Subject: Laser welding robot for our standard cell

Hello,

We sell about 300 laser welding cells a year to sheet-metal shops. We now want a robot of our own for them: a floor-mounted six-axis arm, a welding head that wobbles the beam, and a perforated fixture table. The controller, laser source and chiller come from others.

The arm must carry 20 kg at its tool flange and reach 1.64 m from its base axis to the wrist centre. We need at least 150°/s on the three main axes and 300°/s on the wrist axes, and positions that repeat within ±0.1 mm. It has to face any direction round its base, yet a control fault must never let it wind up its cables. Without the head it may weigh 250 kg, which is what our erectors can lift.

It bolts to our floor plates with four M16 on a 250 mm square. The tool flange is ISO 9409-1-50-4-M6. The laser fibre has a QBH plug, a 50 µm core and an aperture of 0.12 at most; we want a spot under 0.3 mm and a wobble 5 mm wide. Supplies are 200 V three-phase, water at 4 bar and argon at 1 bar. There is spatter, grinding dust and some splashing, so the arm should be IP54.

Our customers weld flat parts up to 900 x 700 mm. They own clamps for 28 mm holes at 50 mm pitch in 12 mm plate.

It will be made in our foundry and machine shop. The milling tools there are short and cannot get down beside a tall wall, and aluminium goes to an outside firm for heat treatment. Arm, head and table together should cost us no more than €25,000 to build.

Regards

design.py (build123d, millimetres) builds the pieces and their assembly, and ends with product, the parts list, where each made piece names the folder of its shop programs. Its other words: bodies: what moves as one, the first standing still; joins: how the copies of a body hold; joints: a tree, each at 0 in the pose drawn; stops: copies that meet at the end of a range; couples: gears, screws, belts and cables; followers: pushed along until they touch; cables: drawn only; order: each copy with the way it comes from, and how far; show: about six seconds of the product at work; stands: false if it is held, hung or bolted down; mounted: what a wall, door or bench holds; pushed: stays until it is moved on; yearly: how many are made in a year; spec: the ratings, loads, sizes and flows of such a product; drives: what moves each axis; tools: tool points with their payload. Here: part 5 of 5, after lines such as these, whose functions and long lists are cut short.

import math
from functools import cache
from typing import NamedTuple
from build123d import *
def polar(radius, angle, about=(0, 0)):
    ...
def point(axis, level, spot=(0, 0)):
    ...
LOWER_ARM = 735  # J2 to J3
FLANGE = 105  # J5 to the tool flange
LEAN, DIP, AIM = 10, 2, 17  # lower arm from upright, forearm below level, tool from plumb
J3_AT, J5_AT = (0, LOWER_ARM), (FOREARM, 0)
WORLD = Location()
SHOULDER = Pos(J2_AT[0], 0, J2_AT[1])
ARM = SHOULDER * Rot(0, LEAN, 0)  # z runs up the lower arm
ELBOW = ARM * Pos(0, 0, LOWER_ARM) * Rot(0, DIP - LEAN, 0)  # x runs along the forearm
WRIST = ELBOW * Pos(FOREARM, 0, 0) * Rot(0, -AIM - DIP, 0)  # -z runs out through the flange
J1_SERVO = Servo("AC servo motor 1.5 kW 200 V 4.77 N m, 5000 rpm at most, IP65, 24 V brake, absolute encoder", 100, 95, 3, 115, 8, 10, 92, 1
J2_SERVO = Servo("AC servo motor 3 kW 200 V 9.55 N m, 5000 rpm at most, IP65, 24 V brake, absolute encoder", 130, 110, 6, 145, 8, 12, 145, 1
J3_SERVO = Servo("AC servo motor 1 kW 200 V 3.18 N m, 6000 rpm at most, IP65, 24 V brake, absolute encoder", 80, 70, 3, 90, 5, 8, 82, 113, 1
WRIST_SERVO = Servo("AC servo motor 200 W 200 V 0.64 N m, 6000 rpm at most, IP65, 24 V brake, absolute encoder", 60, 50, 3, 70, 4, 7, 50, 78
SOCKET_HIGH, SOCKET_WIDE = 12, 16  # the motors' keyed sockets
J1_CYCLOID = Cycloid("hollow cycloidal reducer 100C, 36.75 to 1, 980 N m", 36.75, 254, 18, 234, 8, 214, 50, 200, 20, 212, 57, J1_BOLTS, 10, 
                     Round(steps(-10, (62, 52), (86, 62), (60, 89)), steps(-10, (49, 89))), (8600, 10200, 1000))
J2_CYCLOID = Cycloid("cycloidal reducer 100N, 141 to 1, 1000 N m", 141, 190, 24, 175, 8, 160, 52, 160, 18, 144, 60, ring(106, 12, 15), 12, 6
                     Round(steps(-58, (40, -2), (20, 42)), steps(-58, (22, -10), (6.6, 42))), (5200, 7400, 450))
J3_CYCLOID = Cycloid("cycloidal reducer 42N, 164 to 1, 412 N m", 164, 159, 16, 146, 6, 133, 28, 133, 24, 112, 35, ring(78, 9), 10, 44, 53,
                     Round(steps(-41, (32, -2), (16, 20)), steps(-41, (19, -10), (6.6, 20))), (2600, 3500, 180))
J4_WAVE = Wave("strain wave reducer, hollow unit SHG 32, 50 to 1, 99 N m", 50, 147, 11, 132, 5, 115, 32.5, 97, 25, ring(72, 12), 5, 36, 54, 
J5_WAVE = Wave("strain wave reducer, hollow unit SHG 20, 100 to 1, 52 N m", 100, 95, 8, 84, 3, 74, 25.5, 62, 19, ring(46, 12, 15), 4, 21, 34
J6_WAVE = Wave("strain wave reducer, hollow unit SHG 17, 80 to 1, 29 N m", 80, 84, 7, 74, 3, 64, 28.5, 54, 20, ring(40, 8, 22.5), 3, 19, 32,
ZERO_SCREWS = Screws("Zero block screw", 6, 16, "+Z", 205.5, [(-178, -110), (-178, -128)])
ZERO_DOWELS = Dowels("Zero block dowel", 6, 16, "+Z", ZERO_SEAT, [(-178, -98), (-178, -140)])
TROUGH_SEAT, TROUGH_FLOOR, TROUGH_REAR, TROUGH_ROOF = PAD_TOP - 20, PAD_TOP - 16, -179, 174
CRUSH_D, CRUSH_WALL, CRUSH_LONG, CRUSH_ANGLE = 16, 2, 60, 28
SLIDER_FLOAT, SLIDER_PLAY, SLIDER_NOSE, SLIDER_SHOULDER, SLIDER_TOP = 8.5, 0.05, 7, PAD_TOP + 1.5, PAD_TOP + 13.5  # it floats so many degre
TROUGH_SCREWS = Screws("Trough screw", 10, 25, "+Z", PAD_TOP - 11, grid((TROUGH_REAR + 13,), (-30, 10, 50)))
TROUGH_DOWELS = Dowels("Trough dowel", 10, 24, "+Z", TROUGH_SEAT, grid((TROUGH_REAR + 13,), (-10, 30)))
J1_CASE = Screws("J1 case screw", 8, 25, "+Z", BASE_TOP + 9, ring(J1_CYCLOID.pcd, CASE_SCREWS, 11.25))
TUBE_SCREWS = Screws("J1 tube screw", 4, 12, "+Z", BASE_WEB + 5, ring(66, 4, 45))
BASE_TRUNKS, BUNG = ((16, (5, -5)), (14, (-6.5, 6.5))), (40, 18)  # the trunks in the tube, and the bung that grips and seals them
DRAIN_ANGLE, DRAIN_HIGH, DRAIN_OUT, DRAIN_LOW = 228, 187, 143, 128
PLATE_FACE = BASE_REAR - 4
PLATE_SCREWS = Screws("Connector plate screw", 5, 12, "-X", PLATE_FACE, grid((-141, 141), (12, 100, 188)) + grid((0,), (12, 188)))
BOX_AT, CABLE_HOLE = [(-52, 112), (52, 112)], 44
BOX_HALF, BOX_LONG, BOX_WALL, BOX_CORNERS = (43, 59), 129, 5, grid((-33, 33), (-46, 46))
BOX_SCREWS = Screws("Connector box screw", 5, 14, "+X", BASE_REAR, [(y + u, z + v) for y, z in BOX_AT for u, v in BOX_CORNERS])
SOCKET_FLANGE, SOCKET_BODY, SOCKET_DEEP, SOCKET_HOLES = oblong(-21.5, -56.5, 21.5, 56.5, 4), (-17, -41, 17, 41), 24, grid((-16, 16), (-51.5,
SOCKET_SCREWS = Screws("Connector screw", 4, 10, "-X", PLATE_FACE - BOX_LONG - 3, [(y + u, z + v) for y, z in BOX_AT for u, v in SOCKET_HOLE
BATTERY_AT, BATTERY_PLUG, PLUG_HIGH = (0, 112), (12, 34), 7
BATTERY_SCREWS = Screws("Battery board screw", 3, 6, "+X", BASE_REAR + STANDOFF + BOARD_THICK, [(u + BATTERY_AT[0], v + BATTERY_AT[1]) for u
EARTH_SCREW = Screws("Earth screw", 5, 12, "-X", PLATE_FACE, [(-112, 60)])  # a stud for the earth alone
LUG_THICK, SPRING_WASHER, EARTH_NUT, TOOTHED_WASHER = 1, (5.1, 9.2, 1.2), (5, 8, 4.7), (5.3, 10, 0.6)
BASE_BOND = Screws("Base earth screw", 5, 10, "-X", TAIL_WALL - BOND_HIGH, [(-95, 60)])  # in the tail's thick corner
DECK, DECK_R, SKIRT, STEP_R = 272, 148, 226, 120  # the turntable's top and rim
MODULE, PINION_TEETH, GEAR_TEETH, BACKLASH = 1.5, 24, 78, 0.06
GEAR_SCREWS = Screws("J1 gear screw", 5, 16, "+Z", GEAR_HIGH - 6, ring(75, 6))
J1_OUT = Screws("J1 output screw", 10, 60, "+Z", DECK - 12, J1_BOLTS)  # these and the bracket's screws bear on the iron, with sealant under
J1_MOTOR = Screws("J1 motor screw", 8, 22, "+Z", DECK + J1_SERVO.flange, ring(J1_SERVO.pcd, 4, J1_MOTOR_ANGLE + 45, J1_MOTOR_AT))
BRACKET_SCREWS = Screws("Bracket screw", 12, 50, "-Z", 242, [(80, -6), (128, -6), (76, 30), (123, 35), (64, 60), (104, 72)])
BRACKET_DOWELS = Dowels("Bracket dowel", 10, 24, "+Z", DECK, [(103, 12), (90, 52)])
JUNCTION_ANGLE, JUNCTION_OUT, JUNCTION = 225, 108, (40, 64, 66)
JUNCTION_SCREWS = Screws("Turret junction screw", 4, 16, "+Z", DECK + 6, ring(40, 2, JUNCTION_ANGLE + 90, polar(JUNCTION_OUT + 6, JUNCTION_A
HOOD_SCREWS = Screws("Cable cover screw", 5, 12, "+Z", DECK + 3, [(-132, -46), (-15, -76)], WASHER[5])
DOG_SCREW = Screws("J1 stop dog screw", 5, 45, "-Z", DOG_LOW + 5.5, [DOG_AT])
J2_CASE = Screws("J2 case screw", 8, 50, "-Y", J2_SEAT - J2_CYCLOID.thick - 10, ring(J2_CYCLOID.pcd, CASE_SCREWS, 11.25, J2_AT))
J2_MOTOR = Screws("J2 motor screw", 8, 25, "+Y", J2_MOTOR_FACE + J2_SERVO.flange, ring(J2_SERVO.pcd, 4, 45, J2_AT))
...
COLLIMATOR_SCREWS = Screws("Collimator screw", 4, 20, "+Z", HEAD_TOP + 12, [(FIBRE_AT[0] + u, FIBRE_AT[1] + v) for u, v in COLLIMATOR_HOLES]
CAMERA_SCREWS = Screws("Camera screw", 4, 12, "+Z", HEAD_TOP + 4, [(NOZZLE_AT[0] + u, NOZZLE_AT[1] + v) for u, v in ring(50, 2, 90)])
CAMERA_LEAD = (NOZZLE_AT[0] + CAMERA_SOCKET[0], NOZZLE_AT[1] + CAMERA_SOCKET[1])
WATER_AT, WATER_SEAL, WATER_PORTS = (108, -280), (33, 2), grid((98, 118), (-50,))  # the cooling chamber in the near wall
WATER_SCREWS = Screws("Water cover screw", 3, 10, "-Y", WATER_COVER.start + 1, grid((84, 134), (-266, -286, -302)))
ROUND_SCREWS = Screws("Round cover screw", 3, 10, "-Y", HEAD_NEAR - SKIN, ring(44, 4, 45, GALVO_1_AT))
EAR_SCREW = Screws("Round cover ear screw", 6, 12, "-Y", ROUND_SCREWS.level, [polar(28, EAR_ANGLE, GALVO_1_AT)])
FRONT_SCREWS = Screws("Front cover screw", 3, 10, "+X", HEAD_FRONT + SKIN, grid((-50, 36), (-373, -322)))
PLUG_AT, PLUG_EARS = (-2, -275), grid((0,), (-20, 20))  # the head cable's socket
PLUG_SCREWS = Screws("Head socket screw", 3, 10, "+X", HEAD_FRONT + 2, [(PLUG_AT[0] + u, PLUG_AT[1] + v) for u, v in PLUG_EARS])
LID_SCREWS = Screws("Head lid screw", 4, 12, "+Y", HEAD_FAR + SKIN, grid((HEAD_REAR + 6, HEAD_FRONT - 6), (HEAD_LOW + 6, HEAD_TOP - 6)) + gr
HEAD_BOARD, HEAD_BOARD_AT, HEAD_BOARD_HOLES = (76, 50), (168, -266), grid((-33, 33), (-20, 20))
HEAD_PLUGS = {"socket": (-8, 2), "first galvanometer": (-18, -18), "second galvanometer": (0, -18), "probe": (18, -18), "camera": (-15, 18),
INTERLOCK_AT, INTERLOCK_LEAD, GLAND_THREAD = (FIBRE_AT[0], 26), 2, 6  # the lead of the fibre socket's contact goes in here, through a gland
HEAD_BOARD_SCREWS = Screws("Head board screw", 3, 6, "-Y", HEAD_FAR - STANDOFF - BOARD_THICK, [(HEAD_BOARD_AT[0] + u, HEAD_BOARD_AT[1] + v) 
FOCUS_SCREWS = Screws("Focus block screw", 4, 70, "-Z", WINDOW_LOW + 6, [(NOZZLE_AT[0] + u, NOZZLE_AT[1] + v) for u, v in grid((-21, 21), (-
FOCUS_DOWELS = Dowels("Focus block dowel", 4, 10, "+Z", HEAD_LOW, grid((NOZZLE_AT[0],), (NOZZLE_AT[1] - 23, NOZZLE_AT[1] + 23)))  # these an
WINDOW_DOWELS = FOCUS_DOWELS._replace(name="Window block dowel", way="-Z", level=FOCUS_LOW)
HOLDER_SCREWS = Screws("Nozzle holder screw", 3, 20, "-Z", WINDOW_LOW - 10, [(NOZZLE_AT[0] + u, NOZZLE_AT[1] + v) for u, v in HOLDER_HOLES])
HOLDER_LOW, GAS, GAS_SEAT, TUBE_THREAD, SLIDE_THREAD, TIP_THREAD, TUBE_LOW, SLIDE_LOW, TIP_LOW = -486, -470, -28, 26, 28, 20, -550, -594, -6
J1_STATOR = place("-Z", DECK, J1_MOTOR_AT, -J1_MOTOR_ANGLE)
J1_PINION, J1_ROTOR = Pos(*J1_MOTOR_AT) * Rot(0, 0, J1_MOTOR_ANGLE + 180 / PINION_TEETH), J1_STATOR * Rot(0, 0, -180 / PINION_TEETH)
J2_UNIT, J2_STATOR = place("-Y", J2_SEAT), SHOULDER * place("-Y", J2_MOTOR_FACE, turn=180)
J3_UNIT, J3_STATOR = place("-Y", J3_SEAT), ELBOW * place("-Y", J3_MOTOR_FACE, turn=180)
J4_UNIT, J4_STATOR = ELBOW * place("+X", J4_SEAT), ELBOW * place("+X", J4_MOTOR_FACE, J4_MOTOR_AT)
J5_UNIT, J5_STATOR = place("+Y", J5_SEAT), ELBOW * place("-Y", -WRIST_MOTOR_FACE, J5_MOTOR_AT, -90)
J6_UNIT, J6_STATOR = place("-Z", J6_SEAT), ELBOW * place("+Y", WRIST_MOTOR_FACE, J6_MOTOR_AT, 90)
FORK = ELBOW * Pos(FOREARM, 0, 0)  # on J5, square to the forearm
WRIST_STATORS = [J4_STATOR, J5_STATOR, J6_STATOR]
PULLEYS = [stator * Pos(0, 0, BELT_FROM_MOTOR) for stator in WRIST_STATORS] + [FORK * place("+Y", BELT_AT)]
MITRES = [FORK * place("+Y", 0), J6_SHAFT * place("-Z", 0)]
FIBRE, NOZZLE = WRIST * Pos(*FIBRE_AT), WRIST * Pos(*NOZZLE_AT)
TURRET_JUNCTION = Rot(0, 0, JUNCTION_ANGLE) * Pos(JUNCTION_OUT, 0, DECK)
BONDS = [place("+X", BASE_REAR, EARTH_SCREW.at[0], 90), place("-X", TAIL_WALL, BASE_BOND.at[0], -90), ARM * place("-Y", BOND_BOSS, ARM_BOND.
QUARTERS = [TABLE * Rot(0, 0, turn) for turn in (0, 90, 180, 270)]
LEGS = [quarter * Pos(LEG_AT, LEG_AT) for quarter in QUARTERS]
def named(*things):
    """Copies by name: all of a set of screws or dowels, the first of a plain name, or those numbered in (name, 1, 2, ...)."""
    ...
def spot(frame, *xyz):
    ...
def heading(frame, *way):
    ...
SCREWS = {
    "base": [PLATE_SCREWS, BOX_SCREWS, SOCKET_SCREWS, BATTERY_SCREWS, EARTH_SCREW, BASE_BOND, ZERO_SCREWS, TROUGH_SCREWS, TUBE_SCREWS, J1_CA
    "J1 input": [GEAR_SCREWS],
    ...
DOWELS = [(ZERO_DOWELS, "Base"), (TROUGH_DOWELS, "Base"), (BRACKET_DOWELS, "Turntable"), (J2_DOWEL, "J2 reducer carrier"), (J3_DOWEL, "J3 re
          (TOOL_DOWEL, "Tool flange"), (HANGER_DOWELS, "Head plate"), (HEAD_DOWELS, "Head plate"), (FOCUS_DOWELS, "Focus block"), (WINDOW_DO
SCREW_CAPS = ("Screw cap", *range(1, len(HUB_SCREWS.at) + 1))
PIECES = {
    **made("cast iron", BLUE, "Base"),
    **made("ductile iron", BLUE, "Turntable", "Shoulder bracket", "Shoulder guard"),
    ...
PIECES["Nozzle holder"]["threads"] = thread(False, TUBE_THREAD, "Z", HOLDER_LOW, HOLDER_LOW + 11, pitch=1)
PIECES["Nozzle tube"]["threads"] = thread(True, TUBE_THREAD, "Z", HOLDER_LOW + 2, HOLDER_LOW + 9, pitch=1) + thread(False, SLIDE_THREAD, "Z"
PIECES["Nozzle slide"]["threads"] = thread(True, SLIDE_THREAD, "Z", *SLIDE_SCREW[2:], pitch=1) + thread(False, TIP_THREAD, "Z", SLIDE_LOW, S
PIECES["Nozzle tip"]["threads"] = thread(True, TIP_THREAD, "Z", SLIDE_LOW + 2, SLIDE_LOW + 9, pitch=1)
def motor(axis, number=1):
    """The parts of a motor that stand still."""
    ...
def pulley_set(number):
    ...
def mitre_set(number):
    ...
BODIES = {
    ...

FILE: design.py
    "turret": ["Turntable", "J1 stop dog", "J1 reducer carrier", "J1 O-ring", "J1 bearing outer ring", "J1 seal", "Grease nipple", *motor("J1"), "Turret junction", "Cable cover", "Shoulder bracket", BRACKET_DOWELS,
               "J2 reducer case", "Shoulder guard", ("Cable clamp", 3), "J2 seal", *motor("J2"), "Drain plug", "Angled grease nipple"],
    "J2 motor": ["J2 rotor", ("Motor key", 2), "J2 reducer input"],
    "lower arm": ["Lower arm", "J2 reducer carrier", "J2 O-ring", "J3 reducer carrier", "J3 O-ring", J2_DOWEL, J3_DOWEL, "J2 clamp ring", "J3 clamp ring", ("Grease nipple", 2), ("Stop sleeve", 1, 2), ("Stop bush", 1, 2),
                  ("Slot grommet", 1, 2), ("Cable clamp", 1, 2), ("Toothed washer", 3), ("Earth terminal", 3), "Arm cover", "Elbow cap"],
    "J3 motor": ["J3 rotor", ("Motor key", 3), "J3 reducer input"],
    "elbow": ["Elbow housing", "J3 reducer case", "J3 seal", *motor("J3"), "J3 drain plug", "J3 dust seal", "Elbow motor cover", "Elbow plate", "Elbow junction", *motor("Wrist"), "J4 motor bracket", "J4 belt",
              "J4 reducer housing", "J4 bearing spacer", "J4 bearing outer ring", "J4 clamp ring"],
    "J4 motor": ["Wrist rotor", *pulley_set(1)],
    "J4 input": ["J4 wave generator", "J4 ring pulley"],
    "forearm": ["Forearm", "J4 flexspline", "J4 hub", "J4 bearing inner ring", "J4 flange", "J4 cable liner", "Nose ring", NOSE_DOWEL, SCREW_CAPS, "Forearm end cap", "Fork cheek", CHEEK_DOWELS, "Zeroing plug",
                ("Motor plate", 1, 2), *motor("Wrist", 2), *motor("Wrist", 3), "J5 belt", "J6 belt", "J5 reducer housing", "J5 bearing outer ring", ("Side cover", 1, 2), "Hatch"],
    "J5 motor": [("Wrist rotor", 2), *pulley_set(2)],
    "J5 input": ["J5 wave generator", "J5 ring pulley"],
    "wrist": ["Wrist housing", "J5 flexspline", J5_DOWEL, "J5 clamp ring", ("Grease nipple", 3), ("Drain plug", 2), "Bearing cartridge", "J5 bearing inner ring", ("Cross bearing outer ring", 1, 2), "J6 reducer housing"],
    "J6 motor": [("Wrist rotor", 3), *pulley_set(3)],
    "cross shaft": ["Cross shaft", ("Cross bearing inner ring", 1, 2), "Mitre shim", "Pulley spacer", *pulley_set(4), *mitre_set(1)],
    "J6 input": ["J6 wave generator", "J6 stub shaft", *mitre_set(2)],
    "head": ["Tool flange", "J6 flexspline", "Tool dowel", "Adapter block", "Head plate", "Gusset", "Head body", "Head lid", ("Head board standoff", 1, 2, 3, 4), "Head board", "Head socket", "Front cover", "Round cover",
             "Water cover", "Water O-ring", ("Water fitting", 1, 2), "Interlock gland", "Sight plug", ("Galvanometer", 1, 2), ("Galvanometer mirror", 1, 2), "Galvanometer block", "Temperature probe", "Fixed mirror", "Camera", "Aperture", "Collimator barrel",
             "Fibre socket", "Socket set screw", ("Collimating lens", 1, 2), ("Lens spacer", 1, 2), ("Lens ring", 1, 2), "Focus block", "Focus lens", ("Gas fitting", 1, 2), "Window block", "Window drawer", ("Drawer knob", 1, 2),
             ("Protective window", 1, 2), ("Window O-ring", 1, 2), "Nozzle holder", "Nozzle tube", "Nozzle slide", "Nozzle lock ring", "Nozzle tip", HANGER_DOWELS, HEAD_DOWELS, FOCUS_DOWELS, WINDOW_DOWELS]}

# Seals, dowels and the J1 reducer's shaft have their oversize as sold; they are drawn at their nominal sizes
PRESSED = [("J1 bearing inner ring", "J1 reducer input"), ("J5 bearing inner ring", "Bearing cartridge"), ("J1 seal", "Turntable"), ("J2 seal", "Shoulder bracket"), ("J3 seal", "Elbow housing"), ("J3 dust seal", "Elbow housing"),
           *[((dowels.name, k), piece) for dowels, piece in DOWELS for k in range(1, len(dowels.at) + 1)], *[(("Screw cap", k), "Nose ring") for k in SCREW_CAPS[1:]], *[(("Slot grommet", k), "Lower arm") for k in (1, 2)],
           ("J4 bearing inner ring", "J4 hub"), ("Cable bung", "J1 cable tube"), ("Forearm end cap", "Forearm"),
           *[pair for k in (1, 2) for pair in ((("Cross bearing inner ring", k), "Cross shaft"), (("Cross bearing outer ring", k), "Bearing cartridge"))]]
WELDED = [pair for k in (1, 2, 3, 4) for pair in (  # MAG fillets, stitched on the table
    (("Apron", k), "Table top"), (("Table rib", k), "Table top"), (("Apron", k), ("Apron", k % 4 + 1)), (("Corner plate", k), ("Apron", k % 4 + 1)), (("Corner plate", k), ("Apron", (k + 1) % 4 + 1)),
    (("Table rib", k), ("Table rib", k % 4 + 1)), (("Table rib", k), ("Apron", k % 4 + 1)), (("Table rib", k), ("Apron", (k + 2) % 4 + 1)),
    (("Leg tube", k), ("Leg flange", k)), (("Leg plug", k), ("Leg tube", k)))]


def hinge(name, on, moves, frame, way, travel=None):
    return {"name": name, "type": "hinge", "on": on, "moves": moves, "at": spot(frame, 0, 0, 0), "axis": heading(frame, way), **({"range": travel} if travel else {})}


def shaft(name, on, frame, way):
    return hinge(name, on, name, frame, way)


def couple(follows, drive, first, second, **how):
    return {"follows": follows, "drive": drive, "between": named(first, second), **how}


def drive(joint, axis, number, rated, peak, speed, **more):
    return {"joint": joint, "by": named((axis + " stator", number), (axis + " rotor", number)), "rated": rated, "peak": peak, "speed": speed, "brake": True, **more}


def put(frame, way, travel, *things):
    return {"put": [name for thing in things for name in ([thing] if thing[0] == "@" else named(thing))], "from": heading(frame, way), "travel": travel}


def screw(frame, *sets):
    return [put(frame, screws.way, screws.length + 5, thing) for screws in sets for thing in (*screws.washers, screws)]


def group(name, first, *rest):
    return {"group": name, "steps": [{"put": named(*first)}, *rest]}


def belted(name):
    return {"put": named(name), "in_place": "wound"}  # with the motor slid inward, the belt goes round the motor's pulley and slides onto the flangeless one; then it is tightened


def reducer(axis):
    parts = ("reducer case", "reducer carrier", "reducer input") if axis < "J4" else ("reducer housing", "flexspline", "wave generator")
    return [f"{axis} {part}" for part in parts]


def bearing(name, number=1):
    return (name + " inner ring", number), (name + " outer ring", number)


def pulley_steps(number):
    frame, (pulley, key, set_screw) = PULLEYS[number - 1], pulley_set(number)
    return put(frame, "+X", 10, key), put(frame, "+Z", 30, pulley), put(frame, "+Y", 25, set_screw)


def bond(number):
    return [put(BONDS[number - 1], "+Z", 60, (name, number)) for name in ("Toothed washer", "Earth terminal")]


def mitre_steps(number):
    frame = MITRES[number - 1]
    return put(frame, "+X", 10, ("Mitre key", number)), put(frame, "-Z", 25, ("Mitre gear", number)), put(frame, "+Y", 15, ("Mitre set screw", number))


def wrist_motor(number, plate, screws):
    frame = WRIST_STATORS[number - 1]
    return group(f"J{number + 3} motor", [*motor("Wrist", number), ("Wrist rotor", number)], put(frame, "+Z", 40, plate), *screw(ELBOW, screws), *pulley_steps(number))


def leg_steps(number):
    frame, screws = LEGS[number - 1], ("Leg screw", *range(4 * number - 3, 4 * number + 1))
    return [group(f"leg {number}", [("Leg flange", number)], put(frame, "-Z", 20, ("Leg tube", number)), put(frame, "-Z", 30, ("Leg plug", number))), put(frame, "-Z", 60, f"@leg {number}"), put(frame, "-Z", 25, screws),
            group(f"foot {number}", [("Levelling foot", number)], put(frame, "+Z", 70, ("Foot lock nut", number))), put(frame, "-Z", 50, f"@foot {number}")]


ORDER = [
    {"put": named("Base")}, *bond(2), *screw(WORLD, BASE_BOND),
    put(WORLD, "+Z", 110, "J1 cable tube"), *screw(WORLD, TUBE_SCREWS), put(WORLD, "-Z", 25, "Cable bung"),
    group("J1 reducer", reducer("J1"), put(Rot(0, 0, DRAIN_ANGLE), "+X", 15, "J1 drain elbow"), put(WORLD, "+Z", 40, "J1 O-ring"), put(WORLD, "+Z", 40, "J1 gear"), *screw(WORLD, GEAR_SCREWS),
          put(WORLD, "+Z", 20, "J1 bearing spacer"), put(WORLD, "+Z", 20, *bearing("J1 bearing"))),
    put(WORLD, "+Z", 160, "@J1 reducer"), *screw(WORLD, J1_CASE), put(WORLD, "+Z", 20, ZERO_DOWELS), put(WORLD, "+Z", 30, "Zero block"), *screw(WORLD, ZERO_SCREWS),
    put(WORLD, "+Z", 30, TROUGH_DOWELS), put(WORLD, "+Z", 40, "J1 stop trough"), *screw(WORLD, TROUGH_SCREWS), put(WORLD, "+Z", 30, ("Crush tube", 1, 2), "J1 stop slider"),
    group("turret", ["Turntable"], put(WORLD, "-Z", 60, "J1 seal", "J1 stop dog"), *screw(WORLD, DOG_SCREW), put(WORLD, "+Z", 20, "Grease nipple", BRACKET_DOWELS),
          put(WORLD, "+Z", 30, "Shoulder bracket"), *screw(WORLD, BRACKET_SCREWS)),
    put(WORLD, "+Z", 80, "@turret"), *screw(WORLD, J1_OUT),
    group("J1 motor", [*motor("J1"), "J1 rotor"], put(J1_ROTOR, "+X", 10, "Motor key"), put(WORLD, "-Z", 45, "J1 pinion"), put(J1_PINION, "+Y", 15, "Pinion set screw")),
    put(WORLD, "+Z", 70, "@J1 motor"), *screw(WORLD, J1_MOTOR),
    put(WORLD, "+Z", 30, "Turret junction"), *screw(WORLD, JUNCTION_SCREWS), put(WORLD, "+Z", 200, "Cable cover"), *screw(WORLD, HOOD_SCREWS),
    put(WORLD, "+Y", 60, "J2 seal", "Drain plug"), put(WORLD, "-Y", 10, "Angled grease nipple"),
    group("guard", ["Shoulder guard"], put(WORLD, "+Y", 20, ("Cable clamp", 3)), *screw(WORLD, GUARD_CLAMP_SCREW)),
    put(WORLD, "-Y", 120, *reducer("J2")), put(WORLD, "-Y", 100, "@guard"), *screw(WORLD, J2_CASE), put(WORLD, "-Y", 90, "J2 O-ring", J2_DOWEL),
    group("J2 motor", [*motor("J2"), "J2 rotor"], put(J2_STATOR, "+X", 10, ("Motor key", 2))),
    put(WORLD, "+Y", 110, "@J2 motor"), *screw(WORLD, J2_MOTOR, J2_DRAW),
    group("lower arm", ["Lower arm"], put(ARM, "-Y", 130, ("Grease nipple", 2)), *[put(ARM, "+Y", 30, ("Stop sleeve", k), ("Stop bush", k)) for k in (1, 2)], *screw(ARM, STOP_SCREWS), put(ARM, "+Y", 20, ("Slot grommet", 1, 2))),
    put(ARM, "-Y", 100, "@lower arm"), put(ARM, "-Y", 125, "J2 clamp ring"), *screw(ARM, J2_OUT),
    group("elbow", ["Elbow housing"], put(ELBOW, "+Y", 150, "J3 seal"), put(ELBOW, "-Z", 20, "J3 drain plug"), put(ELBOW, "-Y", 130, *reducer("J3")), *screw(ELBOW, J3_CASE),
          put(ELBOW, "-Y", 50, "J3 O-ring", J3_DOWEL, "J3 dust seal"),
          group("J4 reducer", reducer("J4"), put(ELBOW, "-X", 15, "J4 ring pulley"), *screw(ELBOW, J4_PULLEY_SCREWS)),
          put(ELBOW, "+X", 120, "@J4 reducer"), *screw(ELBOW, J4_CASE), put(ELBOW, "+X", 70, "J4 bearing spacer"),
          group("J4 hub", ["J4 hub"], put(ELBOW, "+X", 25, *bearing("J4 bearing")), put(ELBOW, "-X", 40, "J4 cable liner")), put(ELBOW, "+X", 120, "@J4 hub"),
          put(ELBOW, "+X", 40, "J4 flange"), *screw(ELBOW, HUB_OUT), put(ELBOW, "+X", 40, "J4 clamp ring"), *screw(ELBOW, J4_RING_SCREWS),
          wrist_motor(1, "J4 motor bracket", J4_MOTOR),
          {"put": ["@J4 motor"], "path": [heading(ELBOW, *move) for move in ((-34, 2, 0), (0, 0, -41), (0, 140, 0))]}, belted("J4 belt"), *screw(ELBOW, MOUNT_SCREWS),
          group("J3 motor", [*motor("J3"), "J3 rotor"], put(J3_STATOR, "+X", 10, ("Motor key", 3))),
          put(ELBOW, "+Y", 180, "@J3 motor"), *screw(ELBOW, J3_MOTOR, J3_DRAW), put(ELBOW, "+Y", 30, "Elbow motor cover"), *screw(ELBOW, DOME_SCREWS),
          group("elbow plate", ["Elbow plate"], put(ELBOW, "+X", 20, "Elbow junction"), *screw(ELBOW, ELBOW_JUNCTION_SCREWS)),
          put(ELBOW, "-X", 40, "@elbow plate"), *screw(ELBOW, REAR_SCREWS)),
    put(ARM, "+Y", 60, "@elbow"), put(ARM, "-Y", 60, "J3 clamp ring"), *screw(ARM, J3_OUT), put(ARM, "-Y", 60, ("Cable clamp", 1, 2)), *bond(3), *screw(ARM, CLAMP_SCREWS, ARM_BOND),
    group("arm cover", ["Arm cover"], put(ARM, "-Y", 20, "Elbow cap"), *screw(ARM, CAP_SCREWS)),
    put(ARM, "-Y", 30, "@arm cover"), *screw(ARM, ARM_COVER_SCREWS),
    group("forearm", ["Forearm"], put(ELBOW, "+X", 200, "Forearm end cap"), put(ELBOW, "-X", 15, NOSE_DOWEL), put(ELBOW, "-X", 20, "Nose ring"), *screw(ELBOW, NOSE_SCREWS)),
    put(ELBOW, "+X", 40, "@forearm"), *[{"put": named((name, k)), "path": [heading(ELBOW, 40, 0, 0), heading(ELBOW, 0, y, z)]} for name in (HUB_SCREWS.name, "Screw cap") for k, (y, z) in enumerate(HUB_SCREWS.at, 1)],
    group("J5 reducer", reducer("J5"), put(ELBOW, "-Y", 15, "J5 ring pulley"), *screw(ELBOW, J5_PULLEY_SCREWS)),
    put(ELBOW, "+Y", 170, "@J5 reducer"), *screw(ELBOW, J5_CASE), put(ELBOW, "+Y", 20, J5_DOWEL), put(ELBOW, "+Y", 120, "Wrist housing"),
    put(ELBOW, "+Y", 70, "J5 clamp ring"), *screw(WRIST, J5_OUT), put(WRIST, "-X", 15, ("Grease nipple", 3), ("Drain plug", 2)),
    group("J6 reducer", reducer("J6"), put(WRIST, "+Z", 20, "J6 stub shaft"), *screw(WRIST, STUB_SCREWS), *mitre_steps(2)),
    put(WRIST, "-Z", 100, "@J6 reducer"), *screw(WRIST, J6_CASE), put(WRIST, "-Z", 20, "Tool flange"), *screw(WRIST, J6_OUT), put(WRIST, "-Z", 20, "Tool dowel"),
    group("cartridge", ["Bearing cartridge"], put(ELBOW, "-Y", 20, *bearing("Cross bearing")), put(ELBOW, "+Y", 60, "Cross shaft"), put(ELBOW, "+Y", 40, *bearing("Cross bearing", 2)),
          put(ELBOW, "-Y", 25, "Mitre shim"), *mitre_steps(1)),
    put(ELBOW, "+Y", 80, "@cartridge"), *screw(WRIST, CARTRIDGE_SCREWS), put(ELBOW, "+Y", 45, *bearing("J5 bearing")), put(ELBOW, "+Y", 30, "Pulley spacer"), *pulley_steps(4),
    put(ELBOW, "+Y", 30, CHEEK_DOWELS), put(ELBOW, "+Y", 60, "Fork cheek"), *screw(ELBOW, CHEEK_SCREWS), put(ELBOW, "+Y", 15, "Zeroing plug"),
    wrist_motor(2, "Motor plate", J5_MOTOR), put(ELBOW, "-Y", 130, "@J5 motor"), belted("J5 belt"), *screw(ELBOW, J5_PLATE),
    wrist_motor(3, ("Motor plate", 2), J6_MOTOR), put(ELBOW, "+Y", 130, "@J6 motor"), belted("J6 belt"), *screw(ELBOW, J6_PLATE),
    put(ELBOW, "-Y", 30, "Side cover"), put(ELBOW, "+Y", 30, ("Side cover", 2)), put(ELBOW, "-Z", 20, "Hatch"), *screw(ELBOW, NEAR_SCREWS, FAR_SCREWS, HATCH_SCREWS),
    group("connector plate", ["Connector plate"], put(WORLD, "-X", 10, ("Grommet", 1, 2)), put(WORLD, "-X", 20, ("Connector box", 1, 2)), *screw(WORLD, BOX_SCREWS), put(WORLD, "-X", 40, "Power connector", "Signal connector"), *screw(WORLD, SOCKET_SCREWS),
          *screw(WORLD, EARTH_SCREW), *bond(1), *[put(WORLD, "+X", 15, thing) for thing in ("Earth lock washer", "Earth nut")],
          put(WORLD, "+X", 20, ("Battery board standoff", 1, 2, 3, 4)), put(WORLD, "+X", 20, "Battery board"), *screw(WORLD, BATTERY_SCREWS)),
    put(WORLD, "-X", 50, "@connector plate"), *screw(WORLD, PLATE_SCREWS),
    put(WRIST, "-Z", 30, "Adapter block"), *screw(WRIST, TOOL_SCREWS),
    group("head plate", ["Head plate"], put(WRIST, "+X", 10, HEAD_DOWELS), put(WRIST, "-X", 20, "Gusset", HANGER_DOWELS), *screw(WRIST, GUSSET_SCREWS)),
    put(WRIST, "+X", 80, "@head plate"), *screw(WRIST, HANGER_SCREWS, GUSSET_TIE),
    group("head", ["Head body"], put(WRIST, "+Y", 110, "Galvanometer", "Galvanometer mirror"), *screw(WRIST, GALVO_1_SCREWS),
          group("second galvanometer", ["Galvanometer block"], put(WRIST, "-Z", 35, ("Galvanometer", 2), ("Galvanometer mirror", 2)), put(WRIST, "+Z", 10, "Temperature probe"), *screw(WRIST, GALVO_2_SCREWS, PROBE_SCREW)),
          put(WRIST, "+Y", 90, "@second galvanometer"), put(WRIST, "+Y", 60, "Fixed mirror"), *screw(WRIST, BLOCK_SCREWS, MIRROR_SCREWS),
          put(WRIST, "-Y", 20, "Water O-ring", "Round cover", "Sight plug"), put(WRIST, "-Y", 20, "Water cover"), put(WRIST, "+X", 25, "Head socket", "Front cover"), *screw(WRIST, ROUND_SCREWS, EAR_SCREW, WATER_SCREWS, PLUG_SCREWS, FRONT_SCREWS),
          put(WRIST, "+Z", 20, "Aperture", ("Water fitting", 1, 2), "Interlock gland"),
          group("collimator", ["Collimator barrel"], *[put(WRIST, "-Z", 35, thing) for thing in ("Collimating lens", "Lens spacer", ("Collimating lens", 2), "Lens ring")]),
          put(WRIST, "+Z", 30, "@collimator"), *screw(WRIST, COLLIMATOR_SCREWS), put(WRIST, "+Z", 20, "Fibre socket", "Camera"), put(WRIST, "-Y", 15, "Socket set screw"), *screw(WRIST, CAMERA_SCREWS),
          group("focus", ["Focus block"], *[put(WRIST, "+Z", 25, thing) for thing in (("Protective window", 2), ("Lens spacer", 2), "Focus lens", ("Lens ring", 2), FOCUS_DOWELS)],
                put(WRIST, "-Z", 10, WINDOW_DOWELS), put(WRIST, "-X", 15, "Gas fitting")),
          group("window block", ["Window block"], put(WRIST, "+Z", 20, ("Window O-ring", 2))), put(WRIST, "-Z", 20, "@focus"), put(WRIST, "-Z", 20, "@window block"), *screw(WRIST, FOCUS_SCREWS),
          group("drawer", ["Window drawer"], put(WRIST, "+Z", 25, "Protective window"), put(WRIST, "+Z", 25, "Window O-ring")), put(WRIST, "+X", 70, "@drawer"), put(WRIST, "+X", 25, ("Drawer knob", 1, 2)),
          put(WRIST, "-Z", 20, "Nozzle holder"), *screw(WRIST, HOLDER_SCREWS), put(WRIST, "-X", 15, ("Gas fitting", 2)), put(WRIST, "-Z", 20, "Nozzle tube"),
          group("nozzle", ["Nozzle slide"], put(WRIST, "+Z", 25, "Nozzle lock ring"), put(WRIST, "-Z", 20, "Nozzle tip")), put(WRIST, "-Z", 25, "@nozzle"),
          group("head lid", ["Head lid"], put(WRIST, "-Y", 15, ("Head board standoff", 1, 2, 3, 4)), put(WRIST, "-Y", 15, "Head board"), *screw(WRIST, HEAD_BOARD_SCREWS)),
          put(WRIST, "+Y", 35, "@head lid"), *screw(WRIST, LID_SCREWS)),
    put(WRIST, "+X", 40, "@head"), *screw(WRIST, HEAD_SCREWS),
    group("table", ["Table top"], put(WORLD, "-Z", 70, ("Table rib", 2, 4)), put(WORLD, "-Z", 70, ("Table rib", 1, 3)), *[put(QUARTERS[k], "-Y", 30, ("Apron", k + 1)) for k in range(4)],
          put(WORLD, "-Z", 80, ("Corner plate", 1, 2, 3, 4)), *[step for k in (1, 2, 3, 4) for step in leg_steps(k)]),
    put(WORLD, "-Y", 1300, "@table")]


def on(body, frame, *points):
    return [(body, (frame * Pos(*xyz)).position) for xyz in points]


def coil(about, radii, angles, levels):
    """Corners of a loop of slack round a hub that lies along y: every 34 degrees or so, from the first radius, angle and level to the last."""
    count = round(abs(angles[1] - angles[0]) / 34)
    out = 1 / math.cos(math.radians((angles[1] - angles[0]) / count / 2))
    rows = [[first + (last - first) * k / count for first, last in (radii, angles, levels)] for k in range(count + 1)]
    return [tuple(point("Y", level, polar(radius * out, angle, about))) for radius, angle, level in rows]


def cable(d, finish, *legs):
    """A cable through corners, each rounded as widely as its neighbours allow, to six diameters."""
    bodies, points = zip(*[corner for leg in legs for corner in leg])
    ways = [(b - a).normalized() for a, b in zip(points, points[1:])]
    bends = [0, *(math.tan(math.radians(a.get_angle(b)) / 2) for a, b in zip(ways, ways[1:])), 0]
    radii = [0.98 * (b - a).length / (first + second + 1e-9) for a, b, first, second in zip(points, points[1:], bends, bends[1:])]
    through = [(bodies[0], points[0], ways[0])]
    for k in range(1, len(ways)):
        reach = bends[k] * min(radii[k - 1], radii[k], 6 * d)
        ends = [(bodies[k], points[k] - ways[k - 1] * reach, ways[k - 1]), (bodies[k], points[k] + ways[k] * reach, ways[k])]
        through += [end for end in ends if (end[1] - through[-1][1]).length > d / 4 and (end[1] - points[-1]).length > d / 4]
    through.append((bodies[-1], points[-1], ways[-1]))
    return {"d": d, "finish": finish, "through": [[body, [round(v, 2) for v in at], [round(v, 4) for v in way]] for body, at, way in through]}


def base_trunk(k, finish, module):
    """From a connector, under the base's web and up the J1 tube, where it twists, to the turret junction."""
    (y, z), (d, in_tube) = BOX_AT[k], BASE_TRUNKS[k]
    return cable(d, finish, on("base", WORLD, (CONNECTOR_BACK, y, z), (-215, y, z), (-125, y / 2, 30), (*in_tube, 30)), on("turret", WORLD, (*in_tube, 328)), on("turret", TURRET_JUNCTION, (-JUNCTION[0] / 2, module, 56)))


def turret_lead(d, finish, high, *rest):
    return cable(d, finish, on("turret", TURRET_JUNCTION, (-9, -JUNCTION[1] / 2, high - DECK)), on("turret", WORLD, (-109, -32, high), *rest))

def arm_trunk(k, finish):
    """From the turret junction to the elbow junction. Round the J2 hub it doubles back in a bend that rolls at half the joint's angle, from 112 to 245 degrees;
    round the J3 reducer it doubles back too, and rolls from 30 degrees below the forearm's line to 96 above it. The thinner trunk's bends lie inside the thicker one's."""
    out, way, bend, inside = k * TRUNK_GAP, SLOT_WAYS[k], 3.5 * ARM_TRUNKS[k], ARM_IN + 8.5
    (x, y), (x2, j2), (x3, top) = (TRUNK_AT[0], TRUNK_AT[1] + out), (SLOTS_AT[0][0], SLOTS_AT[0][1] - way), (SLOTS_AT[1][0], SLOTS_AT[1][1] + way)
    j3, before, behind = LOWER_ARM - top + 1, inside - ARM_IN + 1.5, ARM_IN - 1.5 - y  # the trunk crosses each slot at 45 degrees
    entry, rolling = GUARD_PART + ARM_IN - ARM_WALL - y, -69.5 - 2.5 * out  # its level in the guard's clamp, and the one from which its bend rolls
    climbed, laid = 409, ROLL_AT + LEAN - 34  # the angles at which it has reached that level, and lies on the arm again
    rise = [point("Y", entry, polar(along, ENTRY_SLOPE, ENTRY_AT)) for along in (-41 - 1.4 * out, 55 - 1.2 * out)]
    roll, run, back, port = 360 + J3_ROLL_AT - out, J3_RUN[0], J3_RUN[1] - out, 13 - 1.5 * out
    on_arm, in_elbow = (point("Y", level, polar(math.hypot(run - j3, back - inside) / 2, roll + 90, polar(radius, roll))) for radius, level in ((j3, inside), (run, back)))  # the J3 bend's corners
    return cable(ARM_TRUNKS[k], finish, on("turret", TURRET_JUNCTION, (-9, JUNCTION[1] / 2, 59 - out)), on("turret", WORLD, (-32 + out, entry, 331 - out)),
                 on("turret", SHOULDER, *rise, *coil((0, 0), (j2, j2), (304, climbed), (entry + 5, rolling))[:-1], *coil((0, 0), (j2, j2 - out / 8), (climbed, 360 + ROLL_AT), (rolling, rolling))),
                 on("lower arm", ARM, *coil((0, 0), (j2 - out / 8, j2), (ROLL_AT + LEAN, laid), (inside, inside))[:-1], *coil((0, 0), (j2, j2), (laid, 109), (inside, inside)),
                    (x2 - before, inside, j2), (x2 + behind, y, j2), (x2 + behind, y, j2 + bend), (60, y, 165), (x, y, 240), (x, y, 470), (-36, y, 565),
                    (x3 - behind, y, top - bend), (x3 - behind, y, top), (x3 + before, inside, top), *coil(J3_AT, (j3, j3), (315, roll + LEAN - DIP - 17), (inside, inside))), on("lower arm", ELBOW, on_arm),
                 on("elbow", ELBOW, in_elbow, *coil((0, 0), (run, run + 3), (roll - 17, 310), (back, back)), (16 - out / 2, back, -101), (-62, port, -101), (-120, port, -88), (-120, port, ELBOW_JUNCTION[0][1])))


def wrist_lead(d, finish, y, z, motor_x, socket_y):
    """From the elbow junction, under the J3 motor and through J4, where it twists, to a wrist motor."""
    return cable(d, finish, on("elbow", ELBOW, (JUNCTION_FACE, y, z - 40), (-85, y, z - 40), (-50, y, z - 56), (LINER_REAR - 28 - z, y, z - 56), (LINER_REAR - 28 - z, y, z)),
                 on("forearm", ELBOW, (380, y, z), (450, 0.75 * socket_y, -28), (480, socket_y, -36), (motor_x - SOCKET_WIDE / 2, socket_y, -36)))


def head_lead(d, plug, *rest):
    x, z = HEAD_BOARD_AT[0] + HEAD_PLUGS[plug][0], HEAD_BOARD_AT[1] + HEAD_PLUGS[plug][1]
    return cable(d, "grey plastic", on("head", WRIST, (x, HEAD_BOARD_SCREWS.level - PLUG_HIGH, z), (x, rest[0][1], z), *rest))


# The cabinet, laser source and chiller are left out: their cables, fibre and hoses end at the connectors, sockets and fittings.
# The head's cable, fibre and hoses come with the laser source, and run outside: on the threads of the elbow, the forearm's pads and the adapter.
# Rails, all from the cabinet and fused there, where the two-channel stop circuit cuts the servo drives and the brake rail:
#   200 V three-phase, power connector, from six servo drives: J1 8.5 A (26 peak), J2 18 A (54), J3 6 A (18), J4 to J6 1.6 A (5) each
#     10 A contacts to a phase: three for J1, six for J2, two for J3 and one each for J4 to J6, 42 in all; its earth contact closes first and opens last
#     An earth core in each power lead bonds its motor and link; the base and the lower arm, which carry no motor, have earth leads of their own
#   24 V, 3.5 A, power connector, 12 contacts: six spring brakes, each from its own relay, on a pair of its own in the motor's power lead
#   5 V, 1 A, signal connector, 24 contacts and six screens: six absolute encoders, each on its drive's serial input; 3.6 V from the battery board keeps their count
#     Nothing higher enters this connector or the grey cables, and neither plug fits the other's socket
#   12 V, 0.5 A, head socket: head board and camera. The laser fires only while two separate channels are closed:
#     the fibre socket's contact, on two cores of its own, and the board's 12 V signal, which drops if the probe is hot, shorted or open
#   15 V, 2 A each, head socket: two galvanometer drivers with position feedback, passed on by the head board
# Orange cables carry power and brakes from the power connector, grey ones the encoders from the signal connector; both run base trunk, turret junction, arm trunk, elbow junction.
# Each is a greased bundle of loose cores in a screen and a braided sleeve of its own, which bears the twist in J1 and J4; it is drawn as one round cable
POWER, SIGNAL = "orange rubber", "grey rubber"
LUG_END = (18, 0, TOOTHED_WASHER[2] + 2)
CONNECTOR_BACK, JUNCTION_FACE = PLATE_FACE - BOX_LONG + SOCKET_DEEP, ELBOW_REAR + ELBOW_JUNCTION[1]
J1_SOCKET, J2_SOCKET, J3_SOCKET, J4_SOCKET = (servo.frame / 2 + SOCKET_HIGH for servo in (J1_SERVO, J2_SERVO, J3_SERVO, WRIST_SERVO))
CABLES = [
    base_trunk(0, POWER, 0), base_trunk(1, SIGNAL, -20),
    cable(4, "green-yellow rubber", on("base", WORLD, (CONNECTOR_BACK, -60, 126), (-222, -60, 126), (-222, EARTH_SCREW.at[0][0], 112), *[spot(BONDS[0], along, 0, LUG_END[2]) for along in (36, LUG_END[0])])),
    cable(4, "green-yellow rubber", on("base", WORLD, (CONNECTOR_BACK, -66, 104), (-225, -66, 104), spot(BONDS[1], 44, 0, LUG_END[2]), spot(BONDS[1], *LUG_END))),
    cable(4, "green-yellow rubber", on("lower arm", ARM, (TRUNK_AT[0] + 10, TRUNK_AT[1] + 4, CLAMP_SCREWS.at[1][1] - 8), (TRUNK_AT[0] + 10, TRUNK_AT[1] + 4, 385)), on("lower arm", BONDS[2], (44, 0, LUG_END[2]), LUG_END)),
    cable(4, "red rubber", on("base", WORLD, (BATTERY_SCREWS.level + PLUG_HIGH, BATTERY_AT[0] + BATTERY_PLUG[0], BATTERY_AT[1] + BATTERY_PLUG[1]), (-212, BATTERY_AT[0] + BATTERY_PLUG[0], BATTERY_AT[1] + BATTERY_PLUG[1]),
                              (-212, 50, 127), (CONNECTOR_BACK, 50, 127))),
    turret_lead(9, POWER, 316, (-112, -2, 316), *[spot(J1_STATOR, J1_SOCKET - 6, -along, J1_SERVO.power) for along in (50, SOCKET_WIDE / 2)]),
    turret_lead(6, SIGNAL, 329, (-111, -8, 329), *[spot(J1_STATOR, J1_SOCKET - 6, -along, J1_SERVO.signal) for along in (55, SOCKET_WIDE / 2)]),
    turret_lead(11, POWER, 289, (-112, -2, 289), (-150, 40, 294), (-105, 135, 294), *[spot(J2_STATOR, J2_SOCKET + out, 0, J2_SERVO.power) for out in (55, 0)]),
    turret_lead(6, SIGNAL, 303, (-112, -2, 303), (-150, 40, 306), (-112, 140, 306), *[spot(J2_STATOR, J2_SOCKET + out, 0, J2_SERVO.signal) for out in (55, 0)]),
    arm_trunk(0, POWER), arm_trunk(1, SIGNAL),
    cable(8, POWER, on("elbow", ELBOW, (JUNCTION_FACE, 28, -10), (-95, 28, -10)), on("elbow", J3_STATOR, (J3_SOCKET + 16, 0, J3_SERVO.power), (J3_SOCKET, 0, J3_SERVO.power))),
    cable(6, SIGNAL, on("elbow", ELBOW, (JUNCTION_FACE, 31, 12), (-94, 31, 12)), on("elbow", J3_STATOR, (J3_SOCKET + 18, 0, J3_SERVO.signal), (J3_SOCKET, 0, J3_SERVO.signal))),
    cable(6, POWER, on("elbow", ELBOW, (-116, 28, 19), (-116, 28, 52), (-55, 66, 52)), on("elbow", J4_STATOR, (J4_SOCKET + 26, 0, WRIST_SERVO.power), (J4_SOCKET, 0, WRIST_SERVO.power))),
    cable(5, SIGNAL, on("elbow", ELBOW, (-116, 18, 19), (-116, 18, 60), (-55, 55, 66)), on("elbow", J4_STATOR, (J4_SOCKET + 17, 0, WRIST_SERVO.signal), (J4_SOCKET, 0, WRIST_SERVO.signal))),
    wrist_lead(6, POWER, 4.2, -4.2, J5_MOTOR_AT[0], -WRIST_MOTOR_FACE - WRIST_SERVO.power), wrist_lead(5, SIGNAL, 4.2, 4.2, J5_MOTOR_AT[0], -WRIST_MOTOR_FACE - WRIST_SERVO.signal),
    wrist_lead(6, POWER, -4.2, -4.2, J6_MOTOR_AT[0], WRIST_MOTOR_FACE + WRIST_SERVO.power), wrist_lead(5, SIGNAL, -4.2, 4.2, J6_MOTOR_AT[0], WRIST_MOTOR_FACE + WRIST_SERVO.signal),
    head_lead(6, "socket", (HEAD_FRONT - 12, *PLUG_AT)),
    head_lead(3, "first galvanometer", (126, -32, -300), (GALVO_1_AT[0], -32, -315), (GALVO_1_AT[0], -32, BEAM + 15)),
    head_lead(3, "second galvanometer", (146, -12, -305), (146, -12, GALVO_SEAT - 10), (GALVO_2_AT[0] - 15, -12, GALVO_SEAT - 10)),
    head_lead(2, "probe", (202, 10, -292), (202, 10, GALVO_BLOCK.end + 2), (202, -6, GALVO_BLOCK.end + 2)),
    head_lead(2, "camera", (*CAMERA_LEAD, HEAD_TOP + 2)),
    head_lead(INTERLOCK_LEAD, "interlock", (118, 16, -248), (*INTERLOCK_AT, -248), (*INTERLOCK_AT, COLLIMATOR_TOP + 5), (FIBRE_AT[0], FIBRE_AT[1] + 25, COLLIMATOR_TOP + 5))]


def pose(*angles):
    return {f"J{k}": angle for k, angle in enumerate(angles, 1)}


product = {
    "name": "Six-axis laser welding robot with wobble head and fixture table",
    "yearly": 300,
    "pieces": PIECES,
    "bodies": {body: named(*things, *[thing for screws in SCREWS.get(body, []) for thing in (screws, *screws.washers)]) for body, things in BODIES.items()},  # the galvanometer mirrors swing by a third of a degree, and count as part of the head
    "joins": [[*named(*pair), "press"] for pair in PRESSED] + [[*named(*pair), "weld"] for pair in WELDED] + [[*named(("Crush tube", k), "J1 stop trough"), "glue"] for k in (1, 2)],
    "joints": [
        hinge("J1", "base", "turret", WORLD, "+Z", [-180, 180]),
        hinge("J2", "turret", "lower arm", SHOULDER, "+Y", [-120, 145]),
        hinge("J3", "lower arm", "elbow", ELBOW, "+Y", [-242, 78]),
        hinge("J4", "elbow", "forearm", ELBOW, "+X", [-200, 200]),
        hinge("J5", "forearm", "wrist", WRIST, "+Y", [-211, 69]),
        hinge("J6", "wrist", "head", WRIST, "+Z", [-360, 360]),
        hinge("J1 stop", "base", "J1 stop", Pos(0, 0, TROUGH_FLOOR + CRUSH_D / 2), "+Z", [-SLIDER_FLOAT, SLIDER_FLOAT]),
        shaft("J1 input", "turret", WORLD, "+Z"), shaft("J1 motor", "turret", J1_PINION, "+Z"),
        shaft("J2 motor", "turret", SHOULDER, "+Y"), shaft("J3 motor", "elbow", ELBOW, "+Y"),
        shaft("J4 input", "elbow", ELBOW, "+X"), shaft("J4 motor", "elbow", J4_STATOR, "+Z"),
        shaft("J5 input", "forearm", FORK, "-Y"), shaft("J5 motor", "forearm", J5_STATOR, "+Z"),
        shaft("J6 input", "wrist", WRIST, "+Z"), shaft("cross shaft", "wrist", WRIST, "+Y"), shaft("J6 motor", "forearm", J6_STATOR, "+Z")],
    "followers": [{"joint": "J1 stop", "between": named("J1 stop slider", "J1 stop dog"), "pushed": True}],
    "stops": [{"joint": "J1 stop", "at": side * SLIDER_FLOAT, "between": named("J1 stop slider", ("Crush tube", k))} for k, side in ((1, -1), (2, 1))],
    "couples": [
        couple("J1 input", "J1", "J1 reducer input", "J1 reducer carrier", ratio=J1_CYCLOID.ratio - 1, unit=True),  # the motor rides on the carrier, and sees one turn less than the case does
        couple("J1 motor", "J1 input", "J1 pinion", "J1 gear", ratio=-GEAR_TEETH / PINION_TEETH),
        couple("J2 motor", "J2", "J2 reducer input", "J2 reducer carrier", ratio=J2_CYCLOID.ratio, unit=True),
        couple("J3 motor", "J3", "J3 reducer input", "J3 reducer carrier", ratio=-J3_CYCLOID.ratio, unit=True),
        couple("J4 input", "J4", "J4 wave generator", "J4 flexspline", ratio=-J4_WAVE.ratio, unit=True),
        couple("J4 motor", "J4 input", "Keyed pulley", "J4 ring pulley", belt="J4 belt-1"),
        couple("J5 input", "J5", "J5 wave generator", "J5 flexspline", ratio=J5_WAVE.ratio, unit=True),
        couple("J5 motor", "J5 input", ("Keyed pulley", 2), "J5 ring pulley", belt="J5 belt-1"),
        couple("J6 input", "J6", "J6 wave generator", "J6 flexspline", ratio=-J6_WAVE.ratio, unit=True),
        couple("cross shaft", "J6 input", "Mitre gear", ("Mitre gear", 2), ratio=1),
        couple("J6 motor", "cross shaft", ("Keyed pulley", 3), "Cross shaft pulley", belt="J6 belt-1")],  # the J6 motor also turns once for each turn of J5
    "drives": [  # each is its motor times its gearing at 75 to 80%, or what its reducer bears if that is less
        drive("J1", "J1", 1, 430, 1280, 197), drive("J2", "J2", 1, 1000, 2500, 175), drive("J3", "J3", 1, 412, 1029, 180),
        drive("J4", "Wrist", 1, 48, 137, 350), drive("J5", "Wrist", 2, 48, 107, 360), drive("J6", "Wrist", 3, 29, 56, 450, **{"with": "J5"})],
    "tools": [{"on": "Tool flange-1", "at": spot(WRIST, 0, 0, -FLANGE), "payload_kg": 20}],
    "cables": CABLES,
    "order": ORDER,
    "stands": False,
    "mounted": named("Base", ("Levelling foot", 1, 2, 3, 4)),  # the base is anchored by four M16; the table only stands on its feet
    "show": [
        {"move": pose(-22.9, 4.5, 2.1, 15.8, 0.7, 27.9), "seconds": 0.8},
        {"move": pose(-15.2, 0.7, 6.7, 14.4, -2, 20.3), "seconds": 0.6, "steady": True},
        {"move": pose(-6.9, -1.5, 9.2, 12.6, -4.2, 11.8), "seconds": 0.6, "steady": True},
        {"move": pose(1.7, -2.1, 9.8, 10.3, -6, 2.7), "seconds": 0.6, "steady": True},
        {"move": pose(10.2, -0.9, 8.5, 7.8, -7.2, -6.5), "seconds": 0.6, "steady": True},
        {"move": pose(-45, -28, 8, 70, -45, -335), "seconds": 1.6},
        {"move": pose(0, 0, 0, 0, 0, 0), "seconds": 1.4}],
    "spec": {
        "grams": 435000,
        "volts": 200, "watts": 6100,
        "ip": 54,  # grommets shut the lower arm, a dust seal the elbow, sealant and a plug the belt rooms, and a gland the head; the cable cover and the shoulder guard only keep sparks off cables, and off motors and plugs that are sealed themselves
        "flows": [
            {"of": "water", "bar": 4, "in": spot(WRIST, *WATER_PORTS[0], HEAD_TOP + 10), "out": spot(WRIST, *WATER_PORTS[1], HEAD_TOP + 10), "bore": 3},
            {"of": "argon", "bar": 1, "in": spot(NOZZLE, GAS_SEAT - 10, 0, GAS), "out": spot(NOZZLE, 0, 0, TIP_LOW + 3), "bore": 3}],
        "mates": [["Tool flange-1", "PCD 50"], ["Base-1", "holes 250"]]},
}
